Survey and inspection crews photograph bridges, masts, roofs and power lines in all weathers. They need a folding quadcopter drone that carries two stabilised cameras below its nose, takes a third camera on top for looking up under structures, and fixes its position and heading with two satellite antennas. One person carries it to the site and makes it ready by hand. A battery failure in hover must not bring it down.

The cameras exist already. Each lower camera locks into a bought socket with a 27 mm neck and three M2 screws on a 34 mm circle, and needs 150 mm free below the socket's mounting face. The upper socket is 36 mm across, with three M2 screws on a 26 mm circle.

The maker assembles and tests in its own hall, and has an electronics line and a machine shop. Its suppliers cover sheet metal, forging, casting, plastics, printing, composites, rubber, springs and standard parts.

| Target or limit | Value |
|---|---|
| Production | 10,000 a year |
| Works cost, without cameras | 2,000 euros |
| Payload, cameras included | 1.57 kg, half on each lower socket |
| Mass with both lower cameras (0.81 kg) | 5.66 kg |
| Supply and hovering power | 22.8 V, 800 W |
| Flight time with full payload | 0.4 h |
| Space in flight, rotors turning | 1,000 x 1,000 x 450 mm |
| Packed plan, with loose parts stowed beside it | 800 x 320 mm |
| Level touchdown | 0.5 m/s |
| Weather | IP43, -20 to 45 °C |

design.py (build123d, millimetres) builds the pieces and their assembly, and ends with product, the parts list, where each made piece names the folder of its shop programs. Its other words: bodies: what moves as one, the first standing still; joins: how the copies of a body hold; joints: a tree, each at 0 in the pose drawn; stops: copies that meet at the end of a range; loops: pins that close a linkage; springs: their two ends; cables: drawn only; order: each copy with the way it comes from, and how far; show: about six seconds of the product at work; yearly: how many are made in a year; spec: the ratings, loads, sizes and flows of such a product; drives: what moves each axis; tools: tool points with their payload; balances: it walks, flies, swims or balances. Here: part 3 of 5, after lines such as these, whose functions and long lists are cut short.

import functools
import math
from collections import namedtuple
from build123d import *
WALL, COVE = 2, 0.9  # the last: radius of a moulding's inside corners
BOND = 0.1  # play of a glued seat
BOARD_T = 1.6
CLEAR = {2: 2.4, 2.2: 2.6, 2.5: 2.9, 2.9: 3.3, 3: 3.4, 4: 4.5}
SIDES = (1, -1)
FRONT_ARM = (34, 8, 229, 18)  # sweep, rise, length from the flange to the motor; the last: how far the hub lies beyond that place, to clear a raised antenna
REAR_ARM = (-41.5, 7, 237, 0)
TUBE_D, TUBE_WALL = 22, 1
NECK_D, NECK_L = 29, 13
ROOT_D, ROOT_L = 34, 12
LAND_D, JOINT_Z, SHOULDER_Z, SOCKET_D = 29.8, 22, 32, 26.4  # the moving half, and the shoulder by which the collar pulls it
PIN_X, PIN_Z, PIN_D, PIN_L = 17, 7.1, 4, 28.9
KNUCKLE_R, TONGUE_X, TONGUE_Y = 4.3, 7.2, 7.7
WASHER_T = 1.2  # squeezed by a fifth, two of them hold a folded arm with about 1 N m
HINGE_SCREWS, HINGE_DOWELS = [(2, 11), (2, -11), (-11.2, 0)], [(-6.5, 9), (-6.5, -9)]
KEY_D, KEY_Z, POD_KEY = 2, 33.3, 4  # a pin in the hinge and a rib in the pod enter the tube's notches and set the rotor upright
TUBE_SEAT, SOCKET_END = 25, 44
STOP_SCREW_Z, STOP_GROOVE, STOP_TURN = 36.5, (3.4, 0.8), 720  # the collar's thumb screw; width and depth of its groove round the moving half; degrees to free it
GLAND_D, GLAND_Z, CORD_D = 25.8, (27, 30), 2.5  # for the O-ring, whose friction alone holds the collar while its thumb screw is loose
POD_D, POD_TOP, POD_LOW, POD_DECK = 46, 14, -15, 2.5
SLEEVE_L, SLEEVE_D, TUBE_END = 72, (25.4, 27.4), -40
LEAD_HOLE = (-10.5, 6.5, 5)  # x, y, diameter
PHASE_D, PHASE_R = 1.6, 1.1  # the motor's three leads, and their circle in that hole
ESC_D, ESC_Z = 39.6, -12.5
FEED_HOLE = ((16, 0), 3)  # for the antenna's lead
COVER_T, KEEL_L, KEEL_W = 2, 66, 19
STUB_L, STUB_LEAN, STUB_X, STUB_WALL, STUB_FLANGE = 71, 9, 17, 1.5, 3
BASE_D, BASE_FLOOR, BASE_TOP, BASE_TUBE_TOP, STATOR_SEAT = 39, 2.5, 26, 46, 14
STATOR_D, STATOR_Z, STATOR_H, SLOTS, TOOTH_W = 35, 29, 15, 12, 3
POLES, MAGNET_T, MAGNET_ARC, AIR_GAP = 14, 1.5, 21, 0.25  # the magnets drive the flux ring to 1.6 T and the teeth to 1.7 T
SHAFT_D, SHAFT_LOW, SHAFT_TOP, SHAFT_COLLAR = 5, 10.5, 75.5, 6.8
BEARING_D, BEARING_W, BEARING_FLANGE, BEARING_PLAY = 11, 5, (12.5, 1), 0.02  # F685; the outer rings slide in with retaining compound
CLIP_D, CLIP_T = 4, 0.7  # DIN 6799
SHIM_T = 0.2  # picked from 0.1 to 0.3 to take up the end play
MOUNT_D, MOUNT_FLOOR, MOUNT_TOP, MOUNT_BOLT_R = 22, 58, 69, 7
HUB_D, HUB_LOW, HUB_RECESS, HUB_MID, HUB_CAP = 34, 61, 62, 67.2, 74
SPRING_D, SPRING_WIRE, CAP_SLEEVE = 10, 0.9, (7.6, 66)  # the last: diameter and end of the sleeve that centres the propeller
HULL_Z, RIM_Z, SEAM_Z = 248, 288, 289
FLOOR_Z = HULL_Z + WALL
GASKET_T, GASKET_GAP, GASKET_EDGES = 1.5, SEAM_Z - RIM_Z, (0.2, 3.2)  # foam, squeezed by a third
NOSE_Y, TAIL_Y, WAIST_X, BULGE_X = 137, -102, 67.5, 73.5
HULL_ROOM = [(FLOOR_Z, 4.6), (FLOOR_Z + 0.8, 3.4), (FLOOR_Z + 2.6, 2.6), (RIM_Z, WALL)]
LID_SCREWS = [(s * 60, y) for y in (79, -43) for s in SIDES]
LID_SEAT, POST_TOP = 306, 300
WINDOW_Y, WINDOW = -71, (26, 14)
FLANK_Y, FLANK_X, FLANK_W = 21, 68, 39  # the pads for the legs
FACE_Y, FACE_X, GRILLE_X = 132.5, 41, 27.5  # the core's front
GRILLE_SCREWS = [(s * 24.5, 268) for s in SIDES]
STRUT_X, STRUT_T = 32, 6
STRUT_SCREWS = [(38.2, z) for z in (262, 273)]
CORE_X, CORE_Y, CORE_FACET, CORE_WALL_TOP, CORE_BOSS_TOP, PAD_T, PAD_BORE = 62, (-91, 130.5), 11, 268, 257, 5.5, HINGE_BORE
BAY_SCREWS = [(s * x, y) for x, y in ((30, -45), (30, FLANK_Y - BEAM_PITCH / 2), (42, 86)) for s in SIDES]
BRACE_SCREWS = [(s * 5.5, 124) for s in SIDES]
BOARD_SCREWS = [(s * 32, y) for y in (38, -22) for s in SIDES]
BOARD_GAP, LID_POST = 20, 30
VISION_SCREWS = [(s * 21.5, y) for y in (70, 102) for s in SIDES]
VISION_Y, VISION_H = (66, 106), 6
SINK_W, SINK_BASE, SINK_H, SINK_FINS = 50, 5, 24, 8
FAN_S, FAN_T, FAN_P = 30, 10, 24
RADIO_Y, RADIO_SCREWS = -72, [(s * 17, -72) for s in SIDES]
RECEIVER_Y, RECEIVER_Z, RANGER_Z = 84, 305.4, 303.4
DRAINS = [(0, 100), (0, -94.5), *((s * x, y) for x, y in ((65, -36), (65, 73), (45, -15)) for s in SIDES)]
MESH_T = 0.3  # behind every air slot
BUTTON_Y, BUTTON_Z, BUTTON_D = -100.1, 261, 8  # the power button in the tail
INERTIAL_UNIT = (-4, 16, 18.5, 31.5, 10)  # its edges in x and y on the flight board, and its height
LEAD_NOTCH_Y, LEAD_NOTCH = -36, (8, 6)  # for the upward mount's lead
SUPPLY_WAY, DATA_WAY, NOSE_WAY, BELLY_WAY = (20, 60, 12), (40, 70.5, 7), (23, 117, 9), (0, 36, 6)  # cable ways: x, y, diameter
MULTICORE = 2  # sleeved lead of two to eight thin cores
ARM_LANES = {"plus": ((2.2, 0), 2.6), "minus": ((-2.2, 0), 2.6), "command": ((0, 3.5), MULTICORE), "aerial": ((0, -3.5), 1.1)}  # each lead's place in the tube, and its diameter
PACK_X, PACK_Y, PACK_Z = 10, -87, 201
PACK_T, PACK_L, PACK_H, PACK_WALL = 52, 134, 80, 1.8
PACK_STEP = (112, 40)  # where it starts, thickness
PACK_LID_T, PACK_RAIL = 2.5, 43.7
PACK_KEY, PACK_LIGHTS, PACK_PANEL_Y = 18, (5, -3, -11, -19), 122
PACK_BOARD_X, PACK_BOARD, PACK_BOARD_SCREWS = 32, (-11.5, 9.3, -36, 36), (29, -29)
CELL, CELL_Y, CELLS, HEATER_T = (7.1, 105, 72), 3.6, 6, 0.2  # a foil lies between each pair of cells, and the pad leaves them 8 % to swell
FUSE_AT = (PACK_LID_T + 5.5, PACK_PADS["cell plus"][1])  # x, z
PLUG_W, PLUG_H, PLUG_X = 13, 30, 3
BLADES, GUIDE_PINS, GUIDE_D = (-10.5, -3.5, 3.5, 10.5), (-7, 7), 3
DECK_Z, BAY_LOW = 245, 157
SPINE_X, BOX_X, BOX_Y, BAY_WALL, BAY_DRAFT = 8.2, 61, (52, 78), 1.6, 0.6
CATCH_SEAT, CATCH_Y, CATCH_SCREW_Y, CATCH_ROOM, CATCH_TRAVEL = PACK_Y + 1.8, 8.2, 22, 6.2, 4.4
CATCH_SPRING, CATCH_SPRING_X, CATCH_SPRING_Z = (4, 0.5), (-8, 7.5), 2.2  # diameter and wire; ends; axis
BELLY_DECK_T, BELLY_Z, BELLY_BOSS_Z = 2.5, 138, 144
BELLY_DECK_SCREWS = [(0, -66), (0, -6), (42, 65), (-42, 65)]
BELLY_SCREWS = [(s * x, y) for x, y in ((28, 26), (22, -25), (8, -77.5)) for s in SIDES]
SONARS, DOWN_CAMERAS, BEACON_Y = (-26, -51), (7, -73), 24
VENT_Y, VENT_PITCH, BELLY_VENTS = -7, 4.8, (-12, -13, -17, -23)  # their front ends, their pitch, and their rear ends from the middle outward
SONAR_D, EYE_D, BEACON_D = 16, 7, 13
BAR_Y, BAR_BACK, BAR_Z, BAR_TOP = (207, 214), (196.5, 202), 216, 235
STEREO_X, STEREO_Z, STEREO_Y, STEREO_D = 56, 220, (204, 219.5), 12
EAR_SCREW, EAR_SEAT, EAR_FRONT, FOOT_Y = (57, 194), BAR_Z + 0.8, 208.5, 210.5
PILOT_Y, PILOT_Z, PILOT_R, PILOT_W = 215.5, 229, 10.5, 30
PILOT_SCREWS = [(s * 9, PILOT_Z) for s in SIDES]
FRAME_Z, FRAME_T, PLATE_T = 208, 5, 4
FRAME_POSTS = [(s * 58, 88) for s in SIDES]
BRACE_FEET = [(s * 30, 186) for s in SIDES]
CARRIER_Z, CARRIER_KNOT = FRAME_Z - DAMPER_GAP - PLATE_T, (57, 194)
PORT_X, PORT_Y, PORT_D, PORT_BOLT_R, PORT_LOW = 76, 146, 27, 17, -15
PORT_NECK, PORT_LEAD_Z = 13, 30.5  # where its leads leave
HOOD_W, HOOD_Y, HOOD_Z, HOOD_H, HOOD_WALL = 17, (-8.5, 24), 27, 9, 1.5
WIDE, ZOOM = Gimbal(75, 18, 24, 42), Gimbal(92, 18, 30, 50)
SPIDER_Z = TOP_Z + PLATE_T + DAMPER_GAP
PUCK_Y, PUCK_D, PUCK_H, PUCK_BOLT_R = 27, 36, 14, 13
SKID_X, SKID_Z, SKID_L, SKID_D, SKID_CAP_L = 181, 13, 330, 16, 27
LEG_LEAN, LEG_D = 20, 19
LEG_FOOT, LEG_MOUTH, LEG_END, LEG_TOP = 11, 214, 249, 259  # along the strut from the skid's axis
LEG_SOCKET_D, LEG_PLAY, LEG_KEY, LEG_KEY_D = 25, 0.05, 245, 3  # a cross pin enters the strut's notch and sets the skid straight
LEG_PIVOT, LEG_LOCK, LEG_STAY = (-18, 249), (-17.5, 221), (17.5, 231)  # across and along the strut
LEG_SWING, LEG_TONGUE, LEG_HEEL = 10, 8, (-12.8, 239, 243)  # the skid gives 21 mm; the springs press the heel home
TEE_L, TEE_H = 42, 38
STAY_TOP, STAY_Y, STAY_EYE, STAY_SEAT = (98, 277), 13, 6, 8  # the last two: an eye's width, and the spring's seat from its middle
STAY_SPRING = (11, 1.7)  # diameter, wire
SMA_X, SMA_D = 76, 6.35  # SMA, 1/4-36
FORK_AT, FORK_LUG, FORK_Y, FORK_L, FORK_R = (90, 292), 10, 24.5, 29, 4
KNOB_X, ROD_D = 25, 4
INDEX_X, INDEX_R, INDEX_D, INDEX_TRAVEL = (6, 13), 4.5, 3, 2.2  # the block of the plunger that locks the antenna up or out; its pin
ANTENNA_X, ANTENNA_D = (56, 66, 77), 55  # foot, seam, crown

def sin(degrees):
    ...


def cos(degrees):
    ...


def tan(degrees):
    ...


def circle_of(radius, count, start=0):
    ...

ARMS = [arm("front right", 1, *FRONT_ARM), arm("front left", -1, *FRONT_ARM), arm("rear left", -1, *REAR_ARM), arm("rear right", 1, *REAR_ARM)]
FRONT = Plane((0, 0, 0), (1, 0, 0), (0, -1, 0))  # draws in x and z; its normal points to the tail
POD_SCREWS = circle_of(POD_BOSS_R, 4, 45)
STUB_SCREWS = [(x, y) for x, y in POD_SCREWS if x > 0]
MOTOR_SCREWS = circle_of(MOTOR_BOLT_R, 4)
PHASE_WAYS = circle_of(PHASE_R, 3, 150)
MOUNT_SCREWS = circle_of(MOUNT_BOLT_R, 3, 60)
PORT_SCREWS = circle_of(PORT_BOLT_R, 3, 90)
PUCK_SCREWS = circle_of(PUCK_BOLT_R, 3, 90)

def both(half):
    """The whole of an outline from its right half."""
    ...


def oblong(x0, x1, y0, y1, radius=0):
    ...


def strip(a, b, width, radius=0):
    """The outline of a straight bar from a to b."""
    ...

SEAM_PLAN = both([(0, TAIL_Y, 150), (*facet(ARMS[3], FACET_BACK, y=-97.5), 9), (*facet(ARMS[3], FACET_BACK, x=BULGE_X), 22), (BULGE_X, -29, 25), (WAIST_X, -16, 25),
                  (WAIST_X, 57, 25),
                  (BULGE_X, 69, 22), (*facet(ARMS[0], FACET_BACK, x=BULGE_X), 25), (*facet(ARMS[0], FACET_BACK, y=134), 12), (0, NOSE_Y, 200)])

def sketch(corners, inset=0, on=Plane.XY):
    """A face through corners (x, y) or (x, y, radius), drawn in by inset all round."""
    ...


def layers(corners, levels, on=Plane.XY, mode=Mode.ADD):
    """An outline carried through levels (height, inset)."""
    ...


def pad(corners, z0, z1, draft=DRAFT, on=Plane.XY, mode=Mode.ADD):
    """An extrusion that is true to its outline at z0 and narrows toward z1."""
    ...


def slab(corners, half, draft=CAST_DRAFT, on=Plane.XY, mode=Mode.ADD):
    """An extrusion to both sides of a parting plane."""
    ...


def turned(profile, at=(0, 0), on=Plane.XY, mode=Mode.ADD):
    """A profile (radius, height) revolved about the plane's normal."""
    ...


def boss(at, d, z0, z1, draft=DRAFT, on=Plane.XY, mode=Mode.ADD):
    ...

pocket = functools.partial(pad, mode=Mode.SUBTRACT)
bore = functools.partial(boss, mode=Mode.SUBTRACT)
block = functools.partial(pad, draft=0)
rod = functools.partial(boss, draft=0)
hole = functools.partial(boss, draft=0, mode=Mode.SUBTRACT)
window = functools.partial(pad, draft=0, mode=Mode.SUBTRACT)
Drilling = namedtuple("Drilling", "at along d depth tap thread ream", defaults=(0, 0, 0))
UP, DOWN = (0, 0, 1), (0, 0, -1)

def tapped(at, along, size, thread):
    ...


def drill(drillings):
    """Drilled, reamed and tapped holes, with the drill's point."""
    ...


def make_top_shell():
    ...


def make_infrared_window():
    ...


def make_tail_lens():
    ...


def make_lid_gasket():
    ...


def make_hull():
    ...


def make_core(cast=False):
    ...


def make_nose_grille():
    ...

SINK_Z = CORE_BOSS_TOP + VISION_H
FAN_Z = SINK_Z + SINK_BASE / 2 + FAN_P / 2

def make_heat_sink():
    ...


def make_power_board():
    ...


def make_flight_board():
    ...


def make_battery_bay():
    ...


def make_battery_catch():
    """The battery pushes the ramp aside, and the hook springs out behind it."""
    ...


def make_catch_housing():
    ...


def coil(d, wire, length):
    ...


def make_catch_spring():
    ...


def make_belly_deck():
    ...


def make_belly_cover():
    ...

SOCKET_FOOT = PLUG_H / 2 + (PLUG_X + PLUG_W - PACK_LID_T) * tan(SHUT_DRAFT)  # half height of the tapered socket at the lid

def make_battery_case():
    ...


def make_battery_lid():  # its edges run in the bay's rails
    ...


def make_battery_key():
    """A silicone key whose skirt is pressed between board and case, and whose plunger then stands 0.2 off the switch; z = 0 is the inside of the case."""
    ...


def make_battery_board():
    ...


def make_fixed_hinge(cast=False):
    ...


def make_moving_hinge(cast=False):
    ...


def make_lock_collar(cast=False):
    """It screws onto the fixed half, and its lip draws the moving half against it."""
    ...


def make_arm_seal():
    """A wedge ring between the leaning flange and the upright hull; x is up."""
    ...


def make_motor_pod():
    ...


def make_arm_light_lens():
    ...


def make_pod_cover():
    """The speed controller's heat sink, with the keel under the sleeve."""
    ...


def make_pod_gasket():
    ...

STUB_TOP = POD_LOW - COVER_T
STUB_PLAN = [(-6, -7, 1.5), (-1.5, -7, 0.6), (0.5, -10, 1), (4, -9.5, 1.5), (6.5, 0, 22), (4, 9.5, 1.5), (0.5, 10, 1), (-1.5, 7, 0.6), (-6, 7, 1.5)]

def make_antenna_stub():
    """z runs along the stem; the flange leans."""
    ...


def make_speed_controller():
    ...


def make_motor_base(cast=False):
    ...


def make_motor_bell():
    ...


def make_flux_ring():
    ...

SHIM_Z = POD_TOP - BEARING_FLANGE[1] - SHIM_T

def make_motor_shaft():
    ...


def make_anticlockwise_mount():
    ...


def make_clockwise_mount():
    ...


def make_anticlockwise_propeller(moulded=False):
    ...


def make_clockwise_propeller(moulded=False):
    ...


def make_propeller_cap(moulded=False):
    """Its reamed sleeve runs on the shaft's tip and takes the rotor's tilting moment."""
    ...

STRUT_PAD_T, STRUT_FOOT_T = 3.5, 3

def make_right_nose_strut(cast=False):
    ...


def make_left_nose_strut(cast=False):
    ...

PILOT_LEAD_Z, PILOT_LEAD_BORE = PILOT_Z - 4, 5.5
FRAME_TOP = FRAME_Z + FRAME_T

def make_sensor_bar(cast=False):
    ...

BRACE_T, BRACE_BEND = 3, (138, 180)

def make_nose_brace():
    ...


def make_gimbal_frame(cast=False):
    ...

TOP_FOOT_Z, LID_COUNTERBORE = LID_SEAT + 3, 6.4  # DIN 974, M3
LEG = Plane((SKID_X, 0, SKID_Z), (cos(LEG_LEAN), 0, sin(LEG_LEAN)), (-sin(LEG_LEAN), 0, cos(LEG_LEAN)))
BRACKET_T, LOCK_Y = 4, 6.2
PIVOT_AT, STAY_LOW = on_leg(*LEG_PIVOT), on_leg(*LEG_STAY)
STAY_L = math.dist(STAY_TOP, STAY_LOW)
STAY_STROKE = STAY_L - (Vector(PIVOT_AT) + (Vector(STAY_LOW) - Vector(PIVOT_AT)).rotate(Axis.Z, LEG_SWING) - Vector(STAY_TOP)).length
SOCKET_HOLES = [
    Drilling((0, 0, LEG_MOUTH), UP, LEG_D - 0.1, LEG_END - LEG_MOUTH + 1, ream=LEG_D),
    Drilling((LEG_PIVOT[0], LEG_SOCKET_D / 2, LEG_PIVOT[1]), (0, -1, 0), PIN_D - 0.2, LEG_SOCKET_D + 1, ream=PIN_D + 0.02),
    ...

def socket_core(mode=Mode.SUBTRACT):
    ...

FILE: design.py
def make_leg_socket(cast=False):
    """z runs along the strut. It swings on the bracket, and a thumb screw draws its slit mouth shut on the strut."""
    r, (u, v), (heel, toe, top), (lock_x, lock_z), (stay_x, stay_z) = LEG_SOCKET_D / 2, LEG_PIVOT, LEG_HEEL, LEG_LOCK, LEG_STAY
    inner = u - KNUCKLE_R
    with BuildPart() as socket:
        turned([(0, LEG_MOUTH), (r, LEG_MOUTH), (r, LEG_TOP - 7, 2), (3, LEG_TOP), (0, LEG_TOP)])
        cheek = block([(0, v - 15), (0, v + 4.8), (inner, v + 4.3, 4), (inner, v - 4.2, 4)], -r - 1, r + 1, on=FRONT, mode=Mode.PRIVATE)
        for s in SIDES:
            plan = [(0, s * (LEG_TONGUE - 0.1)), (0, s * (r + 0.1)), (inner - 1, s * (r - 0.3)), (inner - 1, s * (LEG_TONGUE + 0.3))]
            add(cheek & block(plan, LEG_MOUTH, LEG_TOP, mode=Mode.PRIVATE))
        pad(oblong(-4, 4, toe - 1, top + 0.5, 1), -r + 2, heel, 3, Plane.YZ)
        ears = block([(0, LEG_MOUTH + 0.4), (0, lock_z + 7.5), (lock_x - 4.8, lock_z + 4.6, 4), (lock_x - 4.8, lock_z - 4.6, 4)], -r, r, on=FRONT, mode=Mode.PRIVATE)
        add(ears & pad(oblong(-LOCK_Y - 0.17, LOCK_Y + 0.17, LEG_MOUTH - 1, LEG_TOP), 0, lock_x - 6, 0.6, Plane.YZ, Mode.PRIVATE))
        lug = block([(0, stay_z - 4), (stay_x + 3.5, stay_z - 3.5, 3.3), (stay_x + 3.5, stay_z + 3.5, 3.3), (0, stay_z + 4)], -STAY_Y - 1, STAY_Y + 1, on=FRONT, mode=Mode.PRIVATE)
        add(lug & pad(oblong(-STAY_Y - 0.18, STAY_Y + 0.18, LEG_MOUTH, LEG_TOP), 0, stay_x + 5, 0.6, Plane.YZ, Mode.PRIVATE))
        socket_core()
        pocket(oblong(-0.9, 0.9, LEG_MOUTH - 2, toe - 3, 0.8), -r + 5, lock_x - 6, -1, Plane.YZ)
        if not cast:
            drill(SOCKET_HOLES)
    return socket.part


def make_stay_spring():
    return coil(*STAY_SPRING, STAY_L - 2 * STAY_SEAT)


def make_tee_fitting():
    """z along the strut, y along the skid."""
    with BuildPart() as tee:
        turned([(0, -TEE_L / 2), (SKID_D / 2 + 1.8, -TEE_L / 2, 0.6), (SKID_D / 2 + 2.6, 0), (SKID_D / 2 + 1.8, TEE_L / 2, 0.6), (0, TEE_L / 2)], on=FRONT)
        turned([(0, 0), (SKID_D / 2 + 1.5, 0), (LEG_D / 2 + 2.2, LEG_FOOT), (LEG_D / 2 + 2, TEE_H, 0.6), (0, TEE_H)])
        for s in SIDES:
            bore((0, 0), SKID_D + BOND, 0, s * TEE_L / 2, -0.5, FRONT)
        bore((0, 0), LEG_D + BOND, LEG_FOOT, TEE_H, -0.5)
    return tee.part


def make_skid_cap():
    """z = 0 is its mouth; the swollen ring is the foot."""
    r = SKID_D / 2 - 0.25
    with BuildPart() as cap:
        turned([(r, 0), (r + 1.6, 0), (r + 2, 4), (SKID_Z, 6.5, 3), (SKID_Z, 17, 3), (r + 3, 19.5), (r + 3.2, SKID_CAP_L - 3, 1), (r + 0.5, SKID_CAP_L, 1), (0, SKID_CAP_L),
                (0, SKID_CAP_L - 3), (r, SKID_CAP_L - 3)])
    return cap.part


FORK_GAP = 0.7  # for a wave washer
FORK_HOLES = [*(Drilling((0, s * (FORK_Y + 5), 0), (0, -s, 0), PIN_D - 0.2, FORK_Y - 2, ream=PIN_D + 0.05) for s in SIDES),
              *(Drilling((FORK_L, s * FORK_Y, 0), (-1, 0, 0), ROD_D + 0.1, 16) for s in SIDES), *(tapped((KNOB_X, s * FORK_Y, FORK_R + 3), DOWN, 3, 6.6) for s in SIDES),
              tapped((INDEX_X[1], 0, 0), (-1, 0, 0), 6, INDEX_X[1] - INDEX_X[0] + 2.2)]


def make_antenna_fork(cast=False):
    """Origin on its pivot, x toward the antenna."""
    with BuildPart() as fork:
        for s in SIDES:
            near, far = s * (FORK_LUG + FORK_GAP), s * (FORK_Y + 5)
            turned([(0, -near), (FORK_R - 0.2, -near - s * 0.1), (FORK_R - 0.2, s * 0.1 - far), (0, -far)], on=FRONT)
            slab(oblong(0, FORK_L, s * (FORK_Y - 3.6), s * (FORK_Y + 3.6), 1), 3.4, 2)
            slab(strip((3, s * 12.5), (14, s * 22), 2.4), 2, 2)
            boss((KNOB_X, s * FORK_Y), 6.6, 0, FORK_R + 3, 2)
            slab(oblong(0, 8, s * (FORK_LUG + FORK_GAP + 0.3), s * (FORK_LUG + 4)), 2.5, 2)
        slab(oblong(INDEX_X[0] + 0.2, 11, -FORK_Y, FORK_Y), 3, 2)
        slab(oblong(*INDEX_X, -6, 6), INDEX_R, 1)
        if not cast:
            drill(FORK_HOLES)
    return fork.part

# ---------------------------------------------------------------- standard parts
def shank(d, length):
    return [(d / 2, 0), (d / 2, 0.12 * d - length), (0.38 * d, -length), (0, -length)]


def hexagon(flats):
    return circle_of(flats / math.sqrt(3), 6)


def cap_screw(d, length):  # ISO 4762
    head, key = {2: (3.8, 1.5), 2.5: (4.5, 2), 3: (5.5, 2.5)}[d]
    with BuildPart() as screw:
        turned([(0, d), (head / 2 - 0.1 * d, d), (head / 2, 0.9 * d), (head / 2, 0), *shank(d, length)])
        window(hexagon(key), 0.45 * d, d)
    return screw.part


def button_screw(d, length):  # ISO 7380
    head, high, key = {2.5: (4.7, 1.4, 1.5), 3: (5.7, 1.65, 2)}[d]
    with BuildPart() as screw:
        turned([(0, high), (0.22 * head, high), (0.43 * head, 0.55 * high, 1.5), (head / 2, 0.15 * high), (head / 2, 0), *shank(d, length)])
        window(hexagon(key), 0.35 * high, high)
    return screw.part


def countersunk_screw(length):  # ISO 10642 M3
    with BuildPart() as screw:
        turned([(0, 0), (3.36, 0), (1.5, -1.86), *shank(3, length)[1:]])
        window(hexagon(2), -1.3, 0)
    return screw.part


def tapping_screw(d, length):
    head, high = {2.2: (4.2, 1.8), 2.9: (5.5, 2.4)}[d]
    with BuildPart() as screw:
        turned([(0, high), (head / 3, high), (head / 2, 0.55 * high), (head / 2, 0), (d / 2, 0), (d / 2, 0.8 * d - length), (0.1 * d, -length), (0, -length)])
        with BuildSketch(Plane.XY.offset(high)):
            Rectangle(d, 0.22 * d)
            Rectangle(0.22 * d, d)
        extrude(amount=-high / 2, mode=Mode.SUBTRACT)
    return screw.part


def thumb_screw(d, length, head):
    with BuildPart() as screw:
        turned([(0, 5), (head / 2 - 0.6, 5), (head / 2, 4.4), (head / 2, 1.5), (0.8 * d, 1.5), (0.8 * d, 0), *shank(d, length)])
    return screw.part


def ring(inside, outside, z0, z1):
    with BuildPart() as piece:
        turned(oblong(inside / 2, outside / 2, z0, z1))
    return piece.part


def dowel(d, length):  # ISO 2338
    r, lead = d / 2, d / 10
    with BuildPart() as pin:
        turned([(0, 0), (r - lead, 0), (r, lead), (r, length - lead), (r - lead, length), (0, length)])
    return pin.part


def make_hinge_pin():
    with BuildPart() as pin:
        turned([(0, 8), (1.25, 8), (1.25, 0), (PIN_D / 2 - 0.01, 0), (PIN_D / 2 - 0.01, PIN_L), (1.25, PIN_L), (1.25, PIN_L - 8), (0, PIN_L - 8)])
    return pin.part


def make_pin_screw():
    with BuildPart() as screw:
        turned([(0, 1.1), (2.7, 1.1), (3, 0.8), (3, 0), *shank(2.5, 6)])
        window(hexagon(2), 0.2, 1.1)
    return screw.part


def rubber_ring(bore, cord):
    with BuildPart() as o_ring:
        Torus((bore + cord) / 2, cord / 2)
    return o_ring.part


SLIT = 0.05  # a cut in rubber, through which a lead goes in with its plugs on


def bush(d, bore, length):
    """A rubber lining for a cable's hole; z = 0 is its flange's seat."""
    with BuildPart() as lining:
        turned([(bore / 2, -length), (d / 2 + 0.2, -length), (d / 2 + 0.2, 0), (d / 2 + 0.8, 0), (d / 2 + 0.8, 0.6), (bore / 2, 0.6)])
        window(strip((0, 0), (d, 0), SLIT), -length, 0.6)
    return lining.part


def cable_plug(d, squeeze, length, ways):
    """A rubber plug for a hole of that diameter; each of its ways (place, diameter) grips a lead, which is laid in through a slit."""
    with BuildPart() as plug:
        rod((0, 0), d + 2 * squeeze, 0, length)
        for at, size in ways:
            hole(at, size, 0, length)
            window(strip(at, tuple(Vector(at).normalized() * d)[:2], SLIT), 0, length)
    return plug.part


def make_notch_grommet():
    """z = 0 is its outer face, y = 0 the hull's rim."""
    w, h = LEAD_NOTCH
    with BuildPart() as grommet:
        block(oblong(-w / 2, w / 2, -h, 0), -WALL - 1, 0)
        window(oblong(-2.7, 2.7, -h / 2 - 1.35, -h / 2 + 1.35, 1.3), -WALL - 1, 0)
        window(strip((0, -h / 2), (0, 1), SLIT), -WALL - 1, 0)
    return grommet.part


def standoff(length):
    with BuildPart() as post:
        block(hexagon(5.5), 0, length)
        turned([(0, 0), *shank(3, 6)])
        hole((0, 0), 3, length - 9, length)
    return post.part


STAY_SHOULDER = STAY_EYE + 0.5


def make_stay_screw():
    """z = 0 is its shoulder's seat."""
    with BuildPart() as screw:
        turned([(0, STAY_SHOULDER + 2), (3.1, STAY_SHOULDER + 2), (3.5, STAY_SHOULDER + 1.6), (3.5, STAY_SHOULDER), (1.98, STAY_SHOULDER), (1.98, 0), *shank(3, 6)])
        window(hexagon(2), STAY_SHOULDER + 0.4, STAY_SHOULDER + 2)
    return screw.part


def make_shaft_clip():  # DIN 6799
    with BuildPart() as clip:
        turned(oblong(CLIP_D / 2, 4.5, 0, CLIP_T))
        window([(0, -1.7), (5, -2.6), (5, 2.6), (0, 1.7)], 0, CLIP_T)
    return clip.part


def make_bearing_outer_ring():
    """z = 0 is the flange's seat."""
    flange, t = BEARING_FLANGE
    with BuildPart() as outer:
        turned([(3.55, t - BEARING_W), (BEARING_D / 2 - 0.2, t - BEARING_W), (BEARING_D / 2, t - BEARING_W + 0.2), (BEARING_D / 2, 0), (flange / 2, 0), (flange / 2, t), (4.7, t),
                (4.7, t - 0.3), (3.55, t - 0.3)])
    return outer.part


def make_bearing_inner_ring():
    return ring(SHAFT_D, 7, BEARING_FLANGE[1] - BEARING_W, BEARING_FLANGE[1])


# ---------------------------------------------------------------- bought units
def make_stator():
    r = STATOR_D / 2
    with BuildPart() as stator:
        with BuildSketch(Plane.XY.offset(STATOR_Z)):
            Circle(r)
            Circle(r - 1.2, mode=Mode.SUBTRACT)
            with PolarLocations(r, SLOTS, 180 / SLOTS):
                Rectangle(4, 1.8, mode=Mode.SUBTRACT)
            Circle(9.3)
            with PolarLocations(12.5, SLOTS):
                Rectangle(8.4, TOOTH_W)
            Circle((STATOR_SEAT + 0.05) / 2, mode=Mode.SUBTRACT)
        extrude(amount=STATOR_H)
    return stator.part


def make_winding():
    low, high = STATOR_Z, STATOR_Z + STATOR_H
    with BuildPart() as winding:
        coil = loft([sketch(oblong(-w, w, low - h, high + h, w - 0.4), 0, Plane.YZ.offset(x)) for x, w, h in ((9.4, 2.3, 1.6), (15.7, 3.6, 2.6))], ruled=True, mode=Mode.PRIVATE)
        with PolarLocations(0, SLOTS):
            add(coil - block(oblong(8, 17, -TOOTH_W / 2, TOOTH_W / 2), low, high, mode=Mode.PRIVATE))
        turned(oblong(8.6, 10.4, high + 0.6, high + 1.4))  # the links between the coils
    return winding.part


def make_magnet():
    with BuildPart() as magnet:
        with BuildSketch(Plane.XZ):
            with Locations((STATOR_D / 2 + AIR_GAP, STATOR_Z)):
                Rectangle(MAGNET_T - 0.02, STATOR_H, align=Align.MIN)
        revolve(axis=Axis.Z, revolution_arc=MAGNET_ARC)
    return magnet.part


def make_propeller_spring():
    return coil(SPRING_D, SPRING_WIRE, HUB_CAP - MOUNT_FLOOR)


def arm_tube(length):
    end, half = length + TUBE_END, KEY_D / 2 + 0.02
    with BuildPart() as tube:
        turned(oblong(TUBE_D / 2 - TUBE_WALL, TUBE_D / 2, TUBE_SEAT, end))
        for low, high in ((TUBE_SEAT - 1, KEY_Z + KEY_D), (end - POD_KEY - 1, end + 1)):  # notches
            window(oblong(-half, half, low, high, 0.9), -TUBE_D, TUBE_D, on=FRONT)
    return tube.part


def make_leg_strut():
    r, half = (LEG_D - LEG_PLAY) / 2, LEG_KEY_D / 2 + 0.02
    with BuildPart() as strut:
        turned([(r - 1, LEG_FOOT), (r, LEG_FOOT), (r, LEG_END - 0.5), (r - 0.5, LEG_END), (r - 1, LEG_END)])
        window(oblong(-half, half, LEG_KEY - LEG_KEY_D / 2, LEG_END + 3, half - 0.02), -LEG_D, LEG_D, on=FRONT)
    return strut.part


def make_skid():
    return ring(SKID_D - 2, SKID_D, 3 - SKID_L / 2, SKID_L / 2 - 3)


def stay_half(eye, profile):
    """x runs from the upper eye to the lower, z along their screws."""
    with BuildPart() as half:
        rod((eye, 0), 7.6, -STAY_EYE / 2, STAY_EYE / 2)
        turned(profile, on=Plane.YZ)
        hole((eye, 0), 4.02, -STAY_EYE, STAY_EYE)
    return half.part


def make_stay_cylinder():
    r, end = STAY_SPRING[0] / 2, STAY_L - STAY_SEAT - STAY_STROKE
    return stay_half(0, [(0, 2.5), (2.6, 2.5), (2.6, STAY_SEAT - 2), (r, STAY_SEAT - 2), (r, STAY_SEAT), (3, STAY_SEAT), (3, end), (1.53, end), (1.53, STAY_SEAT + 2), (0, STAY_SEAT + 2)])


def make_stay_rod():
    r, seat = STAY_SPRING[0] / 2, STAY_L - STAY_SEAT
    return stay_half(STAY_L, [(0, STAY_SEAT + 9), (1.5, STAY_SEAT + 9), (1.5, seat), (r, seat), (r, seat + 2), (2.6, seat + 2), (2.6, STAY_L - 2.5), (0, STAY_L - 2.5)])


def make_plunger_body():
    near, far = INDEX_X
    with BuildPart() as body:
        rod((0, 0), 6, near, far, on=Plane.YZ)
        block(hexagon(7), far, far + 3, on=Plane.YZ)
        hole((0, 0), INDEX_D + 0.05, near, far + 3, on=Plane.YZ)
    return body.part


def make_plunger_pin():
    r, tip, knob = INDEX_D / 2, FORK_R + 0.4 - INDEX_TRAVEL, INDEX_X[1] + 3
    with BuildPart() as pin:
        turned([(0, tip), (r - 0.3, tip), (r, tip + 0.3), (r, knob), (3.4, knob), (3.4, knob + 2.5), (5, knob + 4), (5, knob + 6.5, 1), (0, knob + 6.5)], on=Plane.YZ)
    return pin.part


def make_power_button():
    """z = 0 is its flange's seat."""
    r = BUTTON_D / 2
    with BuildPart() as button:
        turned([(0, -7), (r, -7), (r, 0), (r + 1.4, 0), (r + 1.2, 1.2), (r - 0.6, 1.2), (r - 0.8, 2.2, 0.6), (0, 2.4)])
    return button.part


def make_nose_mesh():
    with BuildPart() as mesh:
        block(oblong(-20.3, 20.3, FLOOR_Z + 3, RIM_Z - 1), -FACE_Y, MESH_T - FACE_Y, on=FRONT)
    return mesh.part


def make_tail_mesh():
    with BuildPart() as mesh:
        layers(SEAM_PLAN, HULL_ROOM[-2:])
        layers(SEAM_PLAN, [(z, inset + MESH_T) for z, inset in HULL_ROOM[-2:]], mode=Mode.SUBTRACT)
        block(oblong(-26, 26, TAIL_Y, TAIL_Y + 10), RIM_Z - 19, RIM_Z, mode=Mode.INTERSECT)
    return mesh.part


def make_belly_mesh():
    with BuildPart() as mesh:
        block(oblong(-19.5, 19.5, BELLY_VENTS[-1] - 1.5, VENT_Y + 2, 1), BELLY_Z + WALL, BELLY_Z + WALL + MESH_T)
        for at, d in (((0, SONARS[0]), SONAR_D + 4), *((screw, 8.2) for screw in BELLY_SCREWS[2:4])):
            hole(at, d, BELLY_Z, BELLY_BOSS_Z)
    return mesh.part


def make_drain_screen():
    with BuildPart() as screen:
        turned([(0, 0), (CLEAR[3] / 2 - 0.03, 0), (CLEAR[3] / 2 - 0.03, WALL), (1.2, WALL), (1.2, MESH_T), (0, MESH_T)])
    return screen.part


def make_radio_socket():
    """SMA bulkhead jack with its nut; z = 0 is the panel."""
    with BuildPart() as socket:
        block(hexagon(8), 0, 2)
        rod((0, 0), SMA_D, -3, 9)
        rod((0, 0), 3, -9, -3)
        hole((0, 0), 4.2, 6.5, 9)
    return socket.part


def make_antenna_foot():
    foot, seam, _ = ANTENNA_X
    with BuildPart() as base:
        for s in SIDES:
            rod((s * FORK_Y, 0), ROD_D, FORK_L - 14, foot + 1, on=Plane.YZ)
        block(oblong(-FORK_Y - 4, FORK_Y + 4, -5, 5, 3), foot - 2, foot + 2, on=Plane.YZ)
        turned([(0, foot), (ANTENNA_D / 2 - 6, foot), (ANTENNA_D / 2, foot + 5, 3), (ANTENNA_D / 2, seam), (0, seam)], on=Plane.YZ)
    return base.part


def make_antenna_dome():
    _, seam, crown = ANTENNA_X
    with BuildPart() as dome:
        turned([(0, seam), (ANTENNA_D / 2, seam), (ANTENNA_D / 2 - 0.5, seam + 3.5, 2), (15, crown, 22), (0, crown)], on=Plane.YZ)
    return dome.part


def box_unit(corners, z0, z1, holes=(), d=CLEAR[2.5]):
    with BuildPart() as unit:
        block(corners, z0, z1)
        for at in holes:
            hole(at, d, z0, z1)
    return unit.part


def make_thermal_pad():
    """It covers the bridges and the soldered ends of the leads; the board presses it to 2.5."""
    half = [(12.5, 8.4, 2), (8.4, 8.4, 1), (8.4, 18, 3), (-8.4, 18, 3), (-8.4, 8.4, 2), (-18, 8.4, 3)]
    return box_unit([*half, *((x, -y, r) for x, y, r in reversed(half))], POD_LOW, POD_LOW + 3)


def make_inertial_unit():
    return box_unit(oblong(*INERTIAL_UNIT[:4], 1.5), 0, INERTIAL_UNIT[4])


def make_vision_module():
    return box_unit(oblong(-SINK_W / 2, SINK_W / 2, *VISION_Y, 2), CORE_BOSS_TOP, SINK_Z, VISION_SCREWS)


def make_radio_module():
    with BuildPart() as radio:
        add(box_unit(oblong(-20.5, 20.5, RADIO_Y - 6, RADIO_Y + 6, 2), CORE_BOSS_TOP, CORE_BOSS_TOP + 2, RADIO_SCREWS))
        block(oblong(-13.5, 13.5, RADIO_Y - 14, RADIO_Y + 18, 2), CORE_BOSS_TOP, CORE_BOSS_TOP + 8)
    return radio.part


def make_satellite_receiver():
    with BuildPart() as receiver:
        block(oblong(-12.5, 12.5, -12.5, 12.5, 2), -4, 0)
        block(oblong(-17, 17, -17, 17, 2), -8, -4)
    return receiver.part


def make_infrared_ranger():
    with BuildPart() as ranger:
        block(oblong(-16, 16, -5, 5, 1), -6, 0)
        for s in SIDES:
            hole((s * 5, 0), 6, -1.5, 0)
    return ranger.part


def make_fan_frame():
    with BuildPart() as frame:
        block(oblong(-FAN_S / 2, FAN_S / 2, -FAN_S / 2, FAN_S / 2, 2.5), 0, FAN_T)
        hole((0, 0), 27.6, 0, FAN_T)
        rod((0, 0), 16, 0, 1.8)
        with PolarLocations(11, 3, 90):
            Box(7, 2.4, 1.8, align=(Align.CENTER, Align.CENTER, Align.MIN))
        with Locations((0, 0, FAN_T)), GridLocations(FAN_P, FAN_P, 2, 2):
            Hole(1.6)
    return frame.part


def make_fan_rotor():
    with BuildPart() as rotor:
        rod((0, 0), 16, 2, FAN_T - 0.5)
        vane = loft([sketch(strip((-w, 3), (w, 8.6), 0.6), 0, Plane.YZ.offset(x)) for x, w in ((7, 2), (12.6, 3.6))], ruled=True, mode=Mode.PRIVATE)
        with PolarLocations(0, 7):
            add(vane)
    return rotor.part


def sensor(d, length, flange):
    """A round module that looks along -z through a wall; z = 0 is its flange's seat."""
    with BuildPart() as module:
        turned([(0, 0.8 - WALL), (0.3 * d, 0.8 - WALL), (0.4 * d, -WALL), (d / 2, -WALL), (d / 2, 0), (flange / 2, 0), (flange / 2, length), (0, length)])
    return module.part


def make_stereo_camera():
    with BuildPart() as camera:
        turned([(0, 0), (STEREO_D / 2, 0), (STEREO_D / 2, 12), (4.8, 12), (3, 9.5), (0, 10.2)])
    return camera.part


def make_pilot_camera_mount():
    """Origin on the tilt axis; one cheek holds the motor."""
    back = BAR_BACK[1] + 0.3 - PILOT_Y
    with BuildPart() as mount:
        block([(back, -9), (-5, -9), (9, -9, 8.5), (9, 9, 8.5), (-5, 9), (back, 9)], -PILOT_W / 2, PILOT_W / 2, on=Plane.YZ)
        window(oblong(-11.2, 11.2, -PILOT_R - 0.3, 12), -10, 10)
        hole((0, 0), 4.1, -PILOT_W / 2 + 1, PILOT_W / 2 - 1, on=Plane.YZ)
        for x, _ in PILOT_SCREWS:
            hole((x, 0), 2, -back, -back - 2.4, on=FRONT)
    return mount.part


def make_pilot_camera():
    with BuildPart() as camera:
        turned([(0, -11), (PILOT_R, -11, 1.5), (PILOT_R, 11, 1.5), (0, 11)], on=Plane.YZ)
        rod((0, 0), 4, -PILOT_W / 2 + 1.2, PILOT_W / 2 - 1.2, on=Plane.YZ)
        turned([(0, 0), (5.5, 0), (5, -13), (3.4, -13), (2.4, -11.6), (0, -12)], on=FRONT)
    return camera.part


def make_gimbal_port():
    with BuildPart() as port:
        turned([(0, -6), (12, -6), (12, -8.4), (14.2, -8.4), (14.2, -11), (12, -11), (12, PORT_LOW), (15.6, PORT_LOW), (16, PORT_LOW + 1), (16, -4), (19.5, -4), (19.5, 0),
                (PORT_D / 2, 0), (PORT_D / 2, HOOD_Z, 2), (PORT_NECK / 2, HOOD_Z), (PORT_NECK / 2, PORT_LEAD_Z + 3.5, 1), (0, PORT_LEAD_Z + 3.5)])
        window(oblong(-3.3, 3.3, -14.2, 14.2), PORT_LOW, -10)
        for at in PORT_SCREWS:
            hole(at, 2, -4, 0)
        block(oblong(-3, 3, 14.5, 17.5, 1), -12, -6)  # release button
    return port.part


def make_pan_motor():
    with BuildPart() as motor:
        turned([(4.05, -35), (14.5, -35), (15.5, -33), (15.5, -25), (15, -24.6), (15.5, -24.2), (15.5, PORT_LOW), (11.9, PORT_LOW), (11.9, -6.1), (0, -6.1), (0, -24), (4.05, -24)])
        block(oblong(-13.7, 13.7, -3, 3), -11, -8.6)
    return motor.part


def roll_face(g):
    """Where the roll motor's two halves meet."""
    return g.ahead - g.back - 6


def gimbal_yoke(g):
    face = roll_face(g)
    with BuildPart() as yoke:
        turned([(0, -24.2), (4, -24.2), (4, -35.1), (11, -35.1), (9, -40), (0, -40)])
        path = [(6, -36), (6, -40), (-8, -41.5, 10), (face - 4, 24 - g.drop, 12), (face - 4, -g.drop), (face - 15, -g.drop), (face - 15, 27 - g.drop, 18), (-10, -36, 6)]
        block(path, -6.5, 6.5, on=Plane.YZ)
        turned([(4.05, -face), (17, -face), (17, 16 - face), (15, 19 - face), (0, 19 - face), (0, 10 - face), (4.05, 10 - face)], (0, -g.drop), FRONT)
        hole((0, -g.drop), 8.1, -face, 10 - face, on=FRONT)
    return yoke.part


def gimbal_cradle(g):
    face, x, back = roll_face(g), g.half, g.ahead - g.back
    with BuildPart() as cradle:
        turned([(0, 9.8 - face), (4, 9.8 - face), (4, -0.1 - face), (16.5, -0.1 - face), (15, -back), (0, -back)], (0, -g.drop), FRONT)
        block(both([(x - 4, face + 1, 8), (x + 14, back + 18, 12), (x + 14, g.ahead), (x + 8, g.ahead), (x + 8, back + 20, 8), (x - 6, back + 0.5, 6)]), -g.drop - 6, 6 - g.drop)
        for s in SIDES:
            turned([(3.05, s * (x + 0.2)), (12.5, s * (x + 0.2)), (12.5, s * (x + 16), 2), (0, s * (x + 16)), (0, s * (x + 6)), (3.05, s * (x + 6))], (g.ahead, -g.drop), Plane.YZ)
    return cradle.part


def make_wide_camera():
    """Origin on its tilt axis."""
    x = WIDE.half
    with BuildPart() as camera:
        loft([sketch(oblong(-w, w, -h, h, r), 0, FRONT.offset(-y)) for y, w, h, r in ((-22, 15, 15, 10), (-14, x, 21, 11), (8, x, 22, 13), (17, 19, 19, 17))], ruled=True)
        turned([(0, -10), (18, -10), (18, -31, 1.5), (13.5, -32), (11, -28), (0, -29.5)], on=FRONT)
        rod((0, 0), 6, -x - 5.8, x + 5.8, on=Plane.YZ)
    return camera.part


def make_zoom_camera():
    x = ZOOM.half
    with BuildPart() as camera:
        loft([sketch(oblong(-w, w, -h, h, 9), 0, FRONT.offset(-y)) for y, w, h in ((-36, x - 5, 22), (-30, x, 26), (36, x, 26), (42, x - 3, 25))], ruled=True)
        turned([(0, -40), (24.5, -40), (24.5, -52, 1.5), (20, -53), (17, -47), (0, -50)], on=FRONT)
        rod((0, 0), 6, -x - 5.8, x + 5.8, on=Plane.YZ)
        for k in range(-4, 5):  # cooling ribs
            window(oblong(4.4 * k - 1, 4.4 * k + 1, -28, 34), 24, 27)
    return camera.part


def make_upward_port():
    """z = 0 stands on the spider; a cap closes it."""
    r = PUCK_D / 2
    with BuildPart() as port:
        turned([(0, 0), (r, 0), (r, PUCK_H - 4), (r - 1.2, PUCK_H - 3.5), (r - 1.5, PUCK_H, 0.8), (0, PUCK_H)])
        block(oblong(-r - 4.5, -r + 2, -9, 9, 2), 1, 8)  # release button
        for at in PUCK_SCREWS:
            hole(at, 2, 0, 5)
        for angle in (0, 60, 180, 240):
            hole((14 * cos(angle), 14 * sin(angle)), 3, PUCK_H - 1.5, PUCK_H)
    return port.part


def make_light_pipe():
    """z = 0 is its head's seat."""
    with BuildPart() as pipe:
        turned([(0, -4.5), (0.95, -4.5), (0.95, 0), (1.3, 0), (1.2, 0.3), (0, 0.3)])
    return pipe.part


def make_battery_socket():
    with BuildPart() as socket:
        block([(PACK_LID_T, -SOCKET_FOOT), (PLUG_X + PLUG_W, -PLUG_H / 2), (PLUG_X + PLUG_W, PLUG_H / 2), (PACK_LID_T, SOCKET_FOOT)], -PACK_L, 12 - PACK_L, on=FRONT)
        for z in BLADES:
            layers(oblong(PLUG_X + 2.3, PLUG_X + PLUG_W - 2.3, z - 0.55, z + 0.55), [(-PACK_L, -0.6), (1 - PACK_L, 0), (8.5 - PACK_L, 0)], FRONT, Mode.SUBTRACT)
        for z in GUIDE_PINS:
            r = GUIDE_D / 2 + 0.05
            turned([(0, -PACK_L), (r + 0.6, -PACK_L), (r, 0.8 - PACK_L), (r, 11.3 - PACK_L), (0, 11.3 - PACK_L)], (PLUG_X + PLUG_W / 2, z), FRONT, Mode.SUBTRACT)
    return socket.part


def make_bay_plug():
    """Its flange bears on the bay's wall; two guide pins lead the blades in."""
    wall = BOX_Y[0] - PACK_Y + (DECK_Z - PACK_Z - PLUG_H / 2 - 2.5) * tan(BAY_DRAFT)
    with BuildPart() as plug:
        block(oblong(PLUG_X, PLUG_X + PLUG_W, PACK_L, PACK_L + 12), -PLUG_H / 2, PLUG_H / 2)
        block(oblong(PLUG_X - 2, PLUG_X + PLUG_W + 2, wall - 2, wall), -PLUG_H / 2 - 2.5, PLUG_H / 2 + 2.5)
        for z in BLADES:
            layers(oblong(PLUG_X + 2.5, PLUG_X + PLUG_W - 2.5, z - 0.5, z + 0.5), [(-PACK_L, 0), (7 - PACK_L, 0), (8 - PACK_L, 0.35)], FRONT)
        for z in GUIDE_PINS:
            turned([(0, -PACK_L), (GUIDE_D / 2, -PACK_L), (GUIDE_D / 2, 8.8 - PACK_L), (0.5, 11 - PACK_L), (0, 11 - PACK_L)], (PLUG_X + PLUG_W / 2, z), FRONT)
    return plug.part


def pack_layer(thickness):
    """A cell, heater foil or pad in the battery's stack."""
    with BuildPart() as layer:
        block(oblong(CELL_Y, CELL_Y + CELL[1], -CELL[2] / 2, CELL[2] / 2, 2), 0, thickness, on=Plane.YZ)
    return layer.part


def make_battery_fuse():  # on the stack's plus tab; a battery whose fuse has blown is scrap
    x, z = FUSE_AT
    return box_unit(oblong(x - 5, x + 5, CELL_Y + CELL[1], CELL_Y + CELL[1] + 6.7), z - 6.25, z + 6.25)


def make_radio_antenna():  # a printed strip on the stub's inner wall
    with BuildPart() as antenna:
        wall = STUB_PLAN[0][0] + STUB_WALL
        block([(wall + (2 - z) * tan(0.6) + t, z) for z, t in ((-62, 0.03), (-62, 0.8), (-8, 0.8), (-8, 0.03))], -3.5, 3.5, on=FRONT)
    return antenna.part


# ---------------------------------------------------------------- places
def placed(piece, places):
    return [place * piece for place in places]


def spots(points, z, *turn):
    return [Location((x, y, z), turn or (0, 0, 0)) for x, y in points]


def facing(point, way):
    """A place whose z points that way."""
    return Plane(point, z_dir=way).location


def within(frames, places):
    return [frame * place for frame in frames for place in places]


OVER = (180, 0, 0)
AHEAD, AFT = (0, 1, 0), (0, -1, 0)
HINGES, PODS = [a.hinge.location for a in ARMS], [a.pod.location for a in ARMS]
HUBS = within(PODS, [Rot(0, 0, 90)])
STUB = Pos(STUB_X, 0, STUB_TOP) * Rot(0, STUB_LEAN, 0)
BEARINGS = [Pos(0, 0, BASE_TUBE_TOP), Pos(0, 0, POD_TOP) * Rot(*OVER)]
PACKS = [Location((PACK_X, PACK_Y, PACK_Z)), Location((-PACK_X, PACK_Y, PACK_Z), (0, 180, 0))]
FLANKS = [Location((0, FLANK_Y, 0)), Location((0, FLANK_Y, 0), (0, 0, 180))]
LEGS, FORKS = within(FLANKS, [LEG.location]), within(FLANKS, [Pos(FORK_AT[0], 0, FORK_AT[1])])
STAYS = [Plane((STAY_TOP[0], s * (STAY_Y + STAY_SHOULDER / 2), STAY_TOP[1]), (STAY_LOW[0] - STAY_TOP[0], 0, STAY_LOW[1] - STAY_TOP[1]), (0, s, 0)).location for s in SIDES]
PORTS = [Pos(s * PORT_X, PORT_Y, CARRIER_Z) for s in SIDES]
GIMBALS = {"Zoom": (ZOOM, PORTS[0]), "Wide": (WIDE, PORTS[1])}
FAN = Location((0, VISION_Y[1], FAN_Z), (-90, 0, 0))
LATCH = Location((0, CATCH_SEAT, PACK_Z), (90, 0, 0))
CATCHES = [LATCH * Rot(0, 0, turn) * Pos(0, CATCH_Y) for turn in (0, 180)]
PILOT_AT, PUCK = Pos(0, PILOT_Y, PILOT_Z), Pos(0, PUCK_Y, SPIDER_Z + PLATE_T)
POWER_Z, FLIGHT_Z = CORE_BOSS_TOP, CORE_BOSS_TOP + BOARD_T + BOARD_GAP
CELL_X = [PACK_LID_T + k * CELL[0] + (k + 1) // 2 * HEATER_T for k in range(CELLS)]
HEATER_X, STACK_TOP = [x + CELL[0] for x in CELL_X[::2]], CELL_X[-1] + CELL[0]

if __name__ == "__main__":
    m2x8, m25x8, m3x10 = cap_screw(2, 8), button_screw(2.5, 8), button_screw(3, 10)
    short_tapper = tapping_screw(2.2, 6.5)
    assembly = Compound(children=[
        # Body
        make_hull(),  # Hull-1
        make_core(),  # Core-1
        make_top_shell(),  # Top shell-1
        Pos(0, 0, (RIM_Z + SEAM_Z - GASKET_T) / 2) * make_lid_gasket(),  # Lid gasket-1
        make_infrared_window(),  # Infrared window-1
        make_tail_lens(),  # Tail lens-1
        make_nose_grille(),  # Nose grille-1
        make_nose_mesh(),  # Nose mesh-1
        make_tail_mesh(),  # Tail mesh-1
        *placed(make_drain_screen(), spots(DRAINS, HULL_Z)),  # Drain screen
        facing((0, BUTTON_Y, BUTTON_Z), AFT) * make_power_button(),  # Power button-1
        *placed(m25x8, [facing((x, FACE_Y + WALL, z), AHEAD) for x, z in GRILLE_SCREWS]),  # Grille screw
        *placed(standoff(LID_POST), spots(LID_SCREWS, POST_TOP - LID_POST)),  # Lid post
        *placed(cap_screw(3, 14), spots(LID_SCREWS, TOP_FOOT_Z)),  # Lid screw
        *placed(bush(DATA_WAY[2], 6.2, 2 * WALL), spots([(s * DATA_WAY[0], DATA_WAY[1]) for s in SIDES], FLOOR_Z + WALL)),  # Data bush
        *placed(bush(NOSE_WAY[2], 8, 2 * WALL), spots([(s * NOSE_WAY[0], NOSE_WAY[1]) for s in SIDES], FLOOR_Z + WALL)),  # Floor bush
        Plane((-BULGE_X - 0.3, LEAD_NOTCH_Y, RIM_Z), AFT, (-1, 0, 0)).location * make_notch_grommet(),  # Notch grommet-1
        # Electronics
        Pos(0, 0, POWER_Z) * make_power_board(),  # Power board-1
        *placed(standoff(BOARD_GAP), spots(BOARD_SCREWS, POWER_Z + BOARD_T)),  # Board post
        Pos(0, 0, FLIGHT_Z) * make_flight_board(),  # Flight board-1
        *placed(button_screw(3, 8), spots(BOARD_SCREWS, FLIGHT_Z + BOARD_T)),  # Board screw
        Pos(0, 0, FLIGHT_Z + BOARD_T) * make_inertial_unit(),  # Inertial unit-1
        make_vision_module(),  # Vision module-1
        make_heat_sink(),  # Heat sink-1
        *placed(cap_screw(2.5, 12), spots(VISION_SCREWS, SINK_Z + 2)),  # Heat sink screw
        FAN * make_fan_frame(),  # Fan frame-1
        FAN * make_fan_rotor(),  # Fan rotor-1
        *placed(cap_screw(2.5, 16), within([FAN], spots([(s * FAN_P / 2, FAN_P / 2) for s in SIDES], FAN_T))),  # Fan screw
        make_radio_module(),  # Radio module-1
        *placed(m25x8, spots(RADIO_SCREWS, CORE_BOSS_TOP + 2)),  # Radio screw
        Pos(0, RECEIVER_Y, RECEIVER_Z) * make_satellite_receiver(),  # Satellite receiver-1
        Pos(0, WINDOW_Y, RANGER_Z) * make_infrared_ranger(),  # Infrared ranger-1
        # Battery bay and belly
        make_battery_bay(),  # Battery bay-1
        *placed(countersunk_screw(10), spots(BAY_SCREWS, DECK_Z, *OVER)),  # Bay screw
        *placed(make_bay_plug(), PACKS),  # Bay plug
        *placed(ring(3, 4, -5, 0), within([LATCH], spots([(0, s * CATCH_SCREW_Y) for s in SIDES], CATCH_ROOM))),  # Catch insert
        LATCH * make_catch_housing(),  # Catch housing-1
        *placed(make_battery_catch(), CATCHES),  # Battery catch

        *placed(make_catch_spring(), within(CATCHES, [facing((CATCH_SPRING_X[0], 0, CATCH_SPRING_Z), (1, 0, 0))])),  # Catch spring
        *placed(button_screw(3, 8), within([LATCH], spots([(0, s * CATCH_SCREW_Y) for s in SIDES], CATCH_ROOM + WALL))),  # Catch screw
        make_belly_deck(),  # Belly deck-1
        *placed(tapping_screw(2.9, 9.5), spots(BELLY_DECK_SCREWS, BAY_LOW - BELLY_DECK_T, *OVER)),  # Belly deck screw
        make_belly_cover(),  # Belly cover-1
        make_belly_mesh(),  # Belly mesh-1
        *placed(short_tapper, spots(BELLY_SCREWS, BELLY_BOSS_Z - WALL, *OVER)),  # Belly screw
        *placed(sensor(SONAR_D, 9, 18), spots([(0, y) for y in SONARS], BELLY_Z + WALL)),  # Sonar
        *placed(sensor(EYE_D, 8, 10), spots([(0, y) for y in DOWN_CAMERAS], BELLY_Z + WALL)),  # Downward camera
        Pos(0, BEACON_Y, BELLY_Z + WALL) * sensor(BEACON_D, 6, 15),  # Beacon-1
        # Batteries
        *placed(make_battery_case(), PACKS),  # Battery case
        *placed(make_battery_lid(), PACKS),  # Battery lid
        *placed(pack_layer(CELL[0]), within(PACKS, [Pos(x, 0, 0) for x in CELL_X])),  # Cell
        *placed(pack_layer(HEATER_T), within(PACKS, [Pos(x, 0, 0) for x in HEATER_X])),  # Heater foil
        *placed(pack_layer(PACK_T - PACK_WALL - STACK_TOP), within(PACKS, [Pos(STACK_TOP, 0, 0)])),  # Cell pad
        *placed(make_battery_board(), within(PACKS, [Plane.YZ.offset(PACK_BOARD_X).location * Pos(PACK_PANEL_Y, 0)])),  # Battery board
        *placed(short_tapper, within(PACKS, [facing((PACK_BOARD_X, PACK_PANEL_Y, z), (-1, 0, 0)) for z in PACK_BOARD_SCREWS])),  # Battery board screw
        *placed(make_battery_key(), within(PACKS, [facing((PACK_STEP[1] - PACK_WALL, PACK_PANEL_Y, PACK_KEY), (1, 0, 0))])),  # Battery key
        *placed(make_light_pipe(), within(PACKS, [facing((PACK_STEP[1] - 0.3, PACK_PANEL_Y, z), (1, 0, 0)) for z in PACK_LIGHTS])),  # Light pipe
        *placed(make_battery_fuse(), PACKS),  # Battery fuse
        *placed(make_battery_socket(), PACKS),  # Battery socket
        # Folding joints
        *placed(make_arm_seal(), [a.root.location for a in ARMS]),  # Arm seal
        *placed(make_fixed_hinge(), HINGES),  # Fixed hinge
        *placed(cap_screw(2.5, 30), within(HINGES, spots(HINGE_SCREWS, ROOT_L))),  # Hinge screw
        *placed(dowel(KEY_D, 6), within(HINGES, spots(HINGE_DOWELS, -NECK_L - 3))),  # Hinge dowel
        *placed(make_moving_hinge(), HINGES),  # Moving hinge
        *placed(dowel(KEY_D, 4), within(HINGES, [facing((0, SOCKET_D / 2 - 0.05, KEY_Z), AFT)])),  # Tube key
        *placed(ring(4.3, 9, 0, WASHER_T), within(HINGES, [facing((PIN_X, s * TONGUE_Y, PIN_Z), (0, s, 0)) for s in SIDES])),  # Hinge washer
        *placed(make_hinge_pin(), within(HINGES, [facing((PIN_X, -PIN_L / 2, PIN_Z), AHEAD)])),  # Hinge pin
        *placed(make_pin_screw(), within(HINGES, [facing((PIN_X, s * PIN_L / 2, PIN_Z), (0, s, 0)) for s in SIDES])),  # Pin screw
        *placed(bush(PAD_BORE, 14, PAD_T), within(HINGES, [facing((0, 0, -NECK_L - PAD_T), DOWN)])),  # Arm bush
        *placed(rubber_ring(25, CORD_D), within(HINGES, [Pos(0, 0, sum(GLAND_Z) / 2)])),  # Collar ring
        *placed(make_lock_collar(), HINGES),  # Lock collar
        *placed(thumb_screw(3, 6, 9), within(HINGES, [facing((0, SOCKET_D / 2 - STOP_GROOVE[1] + 6, STOP_SCREW_Z), AHEAD)])),  # Collar screw
        # Arms
        *placed(arm_tube(FRONT_ARM[2]), HINGES[:2]),  # Front arm tube
        *placed(arm_tube(REAR_ARM[2]), HINGES[2:]),  # Rear arm tube
        *placed(cable_plug(TUBE_D - 2 * TUBE_WALL, 0.4, 6, [((y, -x), d) for (x, y), d in ARM_LANES.values()]),
                [a.root.location * Pos(0, 0, SOCKET_END + 1) for a in ARMS]),  # Cable clamp
        *placed(make_motor_pod(), PODS),  # Motor pod
        *placed(cable_plug(LEAD_HOLE[2], 0.3, POD_DECK, [(at, PHASE_D) for at in PHASE_WAYS]), within(PODS, spots([LEAD_HOLE[:2]], POD_TOP - POD_DECK - 0.4))),  # Deck plug
        *placed(make_arm_light_lens(), PODS),  # Arm light lens
        *placed(make_speed_controller(), within(PODS, [Pos(0, 0, ESC_Z)])),  # Speed controller
        *placed(make_thermal_pad(), PODS),  # Thermal pad
        *placed(make_pod_gasket(), within(PODS, [Pos(0, 0, POD_LOW)])),  # Pod gasket
        *placed(make_pod_cover(), PODS),  # Pod cover
        *placed(bush(FEED_HOLE[1], 1.2, COVER_T), within(PODS, spots([FEED_HOLE[0]], POD_LOW))),  # Feed bush
        *placed(make_antenna_stub(), within(PODS, [STUB])),  # Antenna stub
        *placed(make_radio_antenna(), within(PODS, [STUB])),  # Radio antenna
        *placed(tapping_screw(2.2, 13), within(PODS, spots([at for at in POD_SCREWS if at not in STUB_SCREWS], STUB_TOP, *OVER))),  # Pod screw
        *placed(tapping_screw(2.2, 16), within(PODS, spots(STUB_SCREWS, STUB_TOP - STUB_FLANGE, *OVER))),  # Stub screw
        # Motors and propellers
        *placed(make_motor_base(), PODS),  # Motor base
        *placed(cap_screw(3, 8), within(PODS, spots(MOTOR_SCREWS, POD_TOP - POD_DECK, *OVER))),  # Motor screw
        *placed(bush(LEAD_HOLE[2], 4, BASE_FLOOR - 0.2), within(PODS, spots([LEAD_HOLE[:2]], POD_TOP + BASE_FLOOR))),  # Motor bush
        *placed(make_stator(), PODS),  # Stator
        *placed(make_winding(), PODS),  # Winding
        *placed(make_bearing_outer_ring(), within(PODS, BEARINGS)),  # Bearing outer ring
        *placed(make_bearing_inner_ring(), within(PODS, BEARINGS)),  # Bearing inner ring
        *placed(make_motor_shaft(), PODS),  # Motor shaft
        *placed(ring(SHAFT_D + 0.05, 7, 0, SHIM_T), within(PODS, [Pos(0, 0, SHIM_Z)])),  # Shaft shim
        *placed(make_shaft_clip(), within(PODS, [Pos(0, 0, SHIM_Z - CLIP_T)])),  # Shaft clip
        *placed(make_motor_bell(), HUBS),  # Motor bell
        *placed(make_flux_ring(), PODS),  # Flux ring
        *placed(make_magnet(), within(PODS, [Rot(0, 0, 360 * k / POLES) for k in range(POLES)])),  # Magnet
        *placed(make_anticlockwise_mount(), HUBS[::2]),  # Anticlockwise mount
        *placed(make_clockwise_mount(), HUBS[1::2]),  # Clockwise mount
        *placed(m2x8, within(HUBS, spots(MOUNT_SCREWS, MOUNT_FLOOR))),  # Mount screw
        *placed(make_propeller_spring(), within(PODS, [Pos(0, 0, MOUNT_FLOOR)])),  # Propeller spring
        *placed(make_anticlockwise_propeller(), HUBS[::2]),  # Anticlockwise propeller
        *placed(make_clockwise_propeller(), HUBS[1::2]),  # Clockwise propeller
        *placed(make_propeller_cap(), PODS),  # Propeller cap
        # Nose
        make_right_nose_strut(),  # Right nose strut-1
        make_left_nose_strut(),  # Left nose strut-1
        *placed(m25x8, [facing((s * x, FACE_Y + STRUT_PAD_T, z), AHEAD) for s in SIDES for x, z in STRUT_SCREWS]),  # Strut screw
        make_sensor_bar(),  # Sensor bar-1
        *placed(m25x8, spots([(s * STRUT_X, FOOT_Y) for s in SIDES], BAR_TOP + STRUT_FOOT_T)),  # Sensor bar screw
        *placed(make_stereo_camera(), [facing((s * STEREO_X, STEREO_Y[0] + 2.5, STEREO_Z), AHEAD) for s in SIDES]),  # Stereo camera
        PILOT_AT * make_pilot_camera_mount(),  # Pilot camera mount-1
        PILOT_AT * make_pilot_camera(),  # Pilot camera-1
        *placed(m2x8, [facing((x, BAR_BACK[0], z), AFT) for x, z in PILOT_SCREWS]),  # Pilot camera screw
        facing((0, BAR_BACK[0], PILOT_LEAD_Z), AFT) * bush(PILOT_LEAD_BORE, MULTICORE + 0.1, BAR_BACK[1] - BAR_BACK[0]),  # Nose bush-1
        make_gimbal_frame(),  # Gimbal frame-1
        *placed(button_screw(3, 8), spots([(s * EAR_SCREW[0], EAR_SCREW[1]) for s in SIDES], EAR_SEAT)),  # Ear screw
        *placed(tapping_screw(2.9, 13), spots(FRAME_POSTS, FRAME_Z, *OVER)),  # Frame screw
        make_nose_brace(),  # Nose brace-1
        *placed(m3x10, spots(BRACE_SCREWS, HULL_Z - BRACE_T, *OVER)),  # Brace screw
        *placed(m25x8, spots(BRACE_FEET, FRAME_TOP + BRACE_T)),  # Brace foot screw
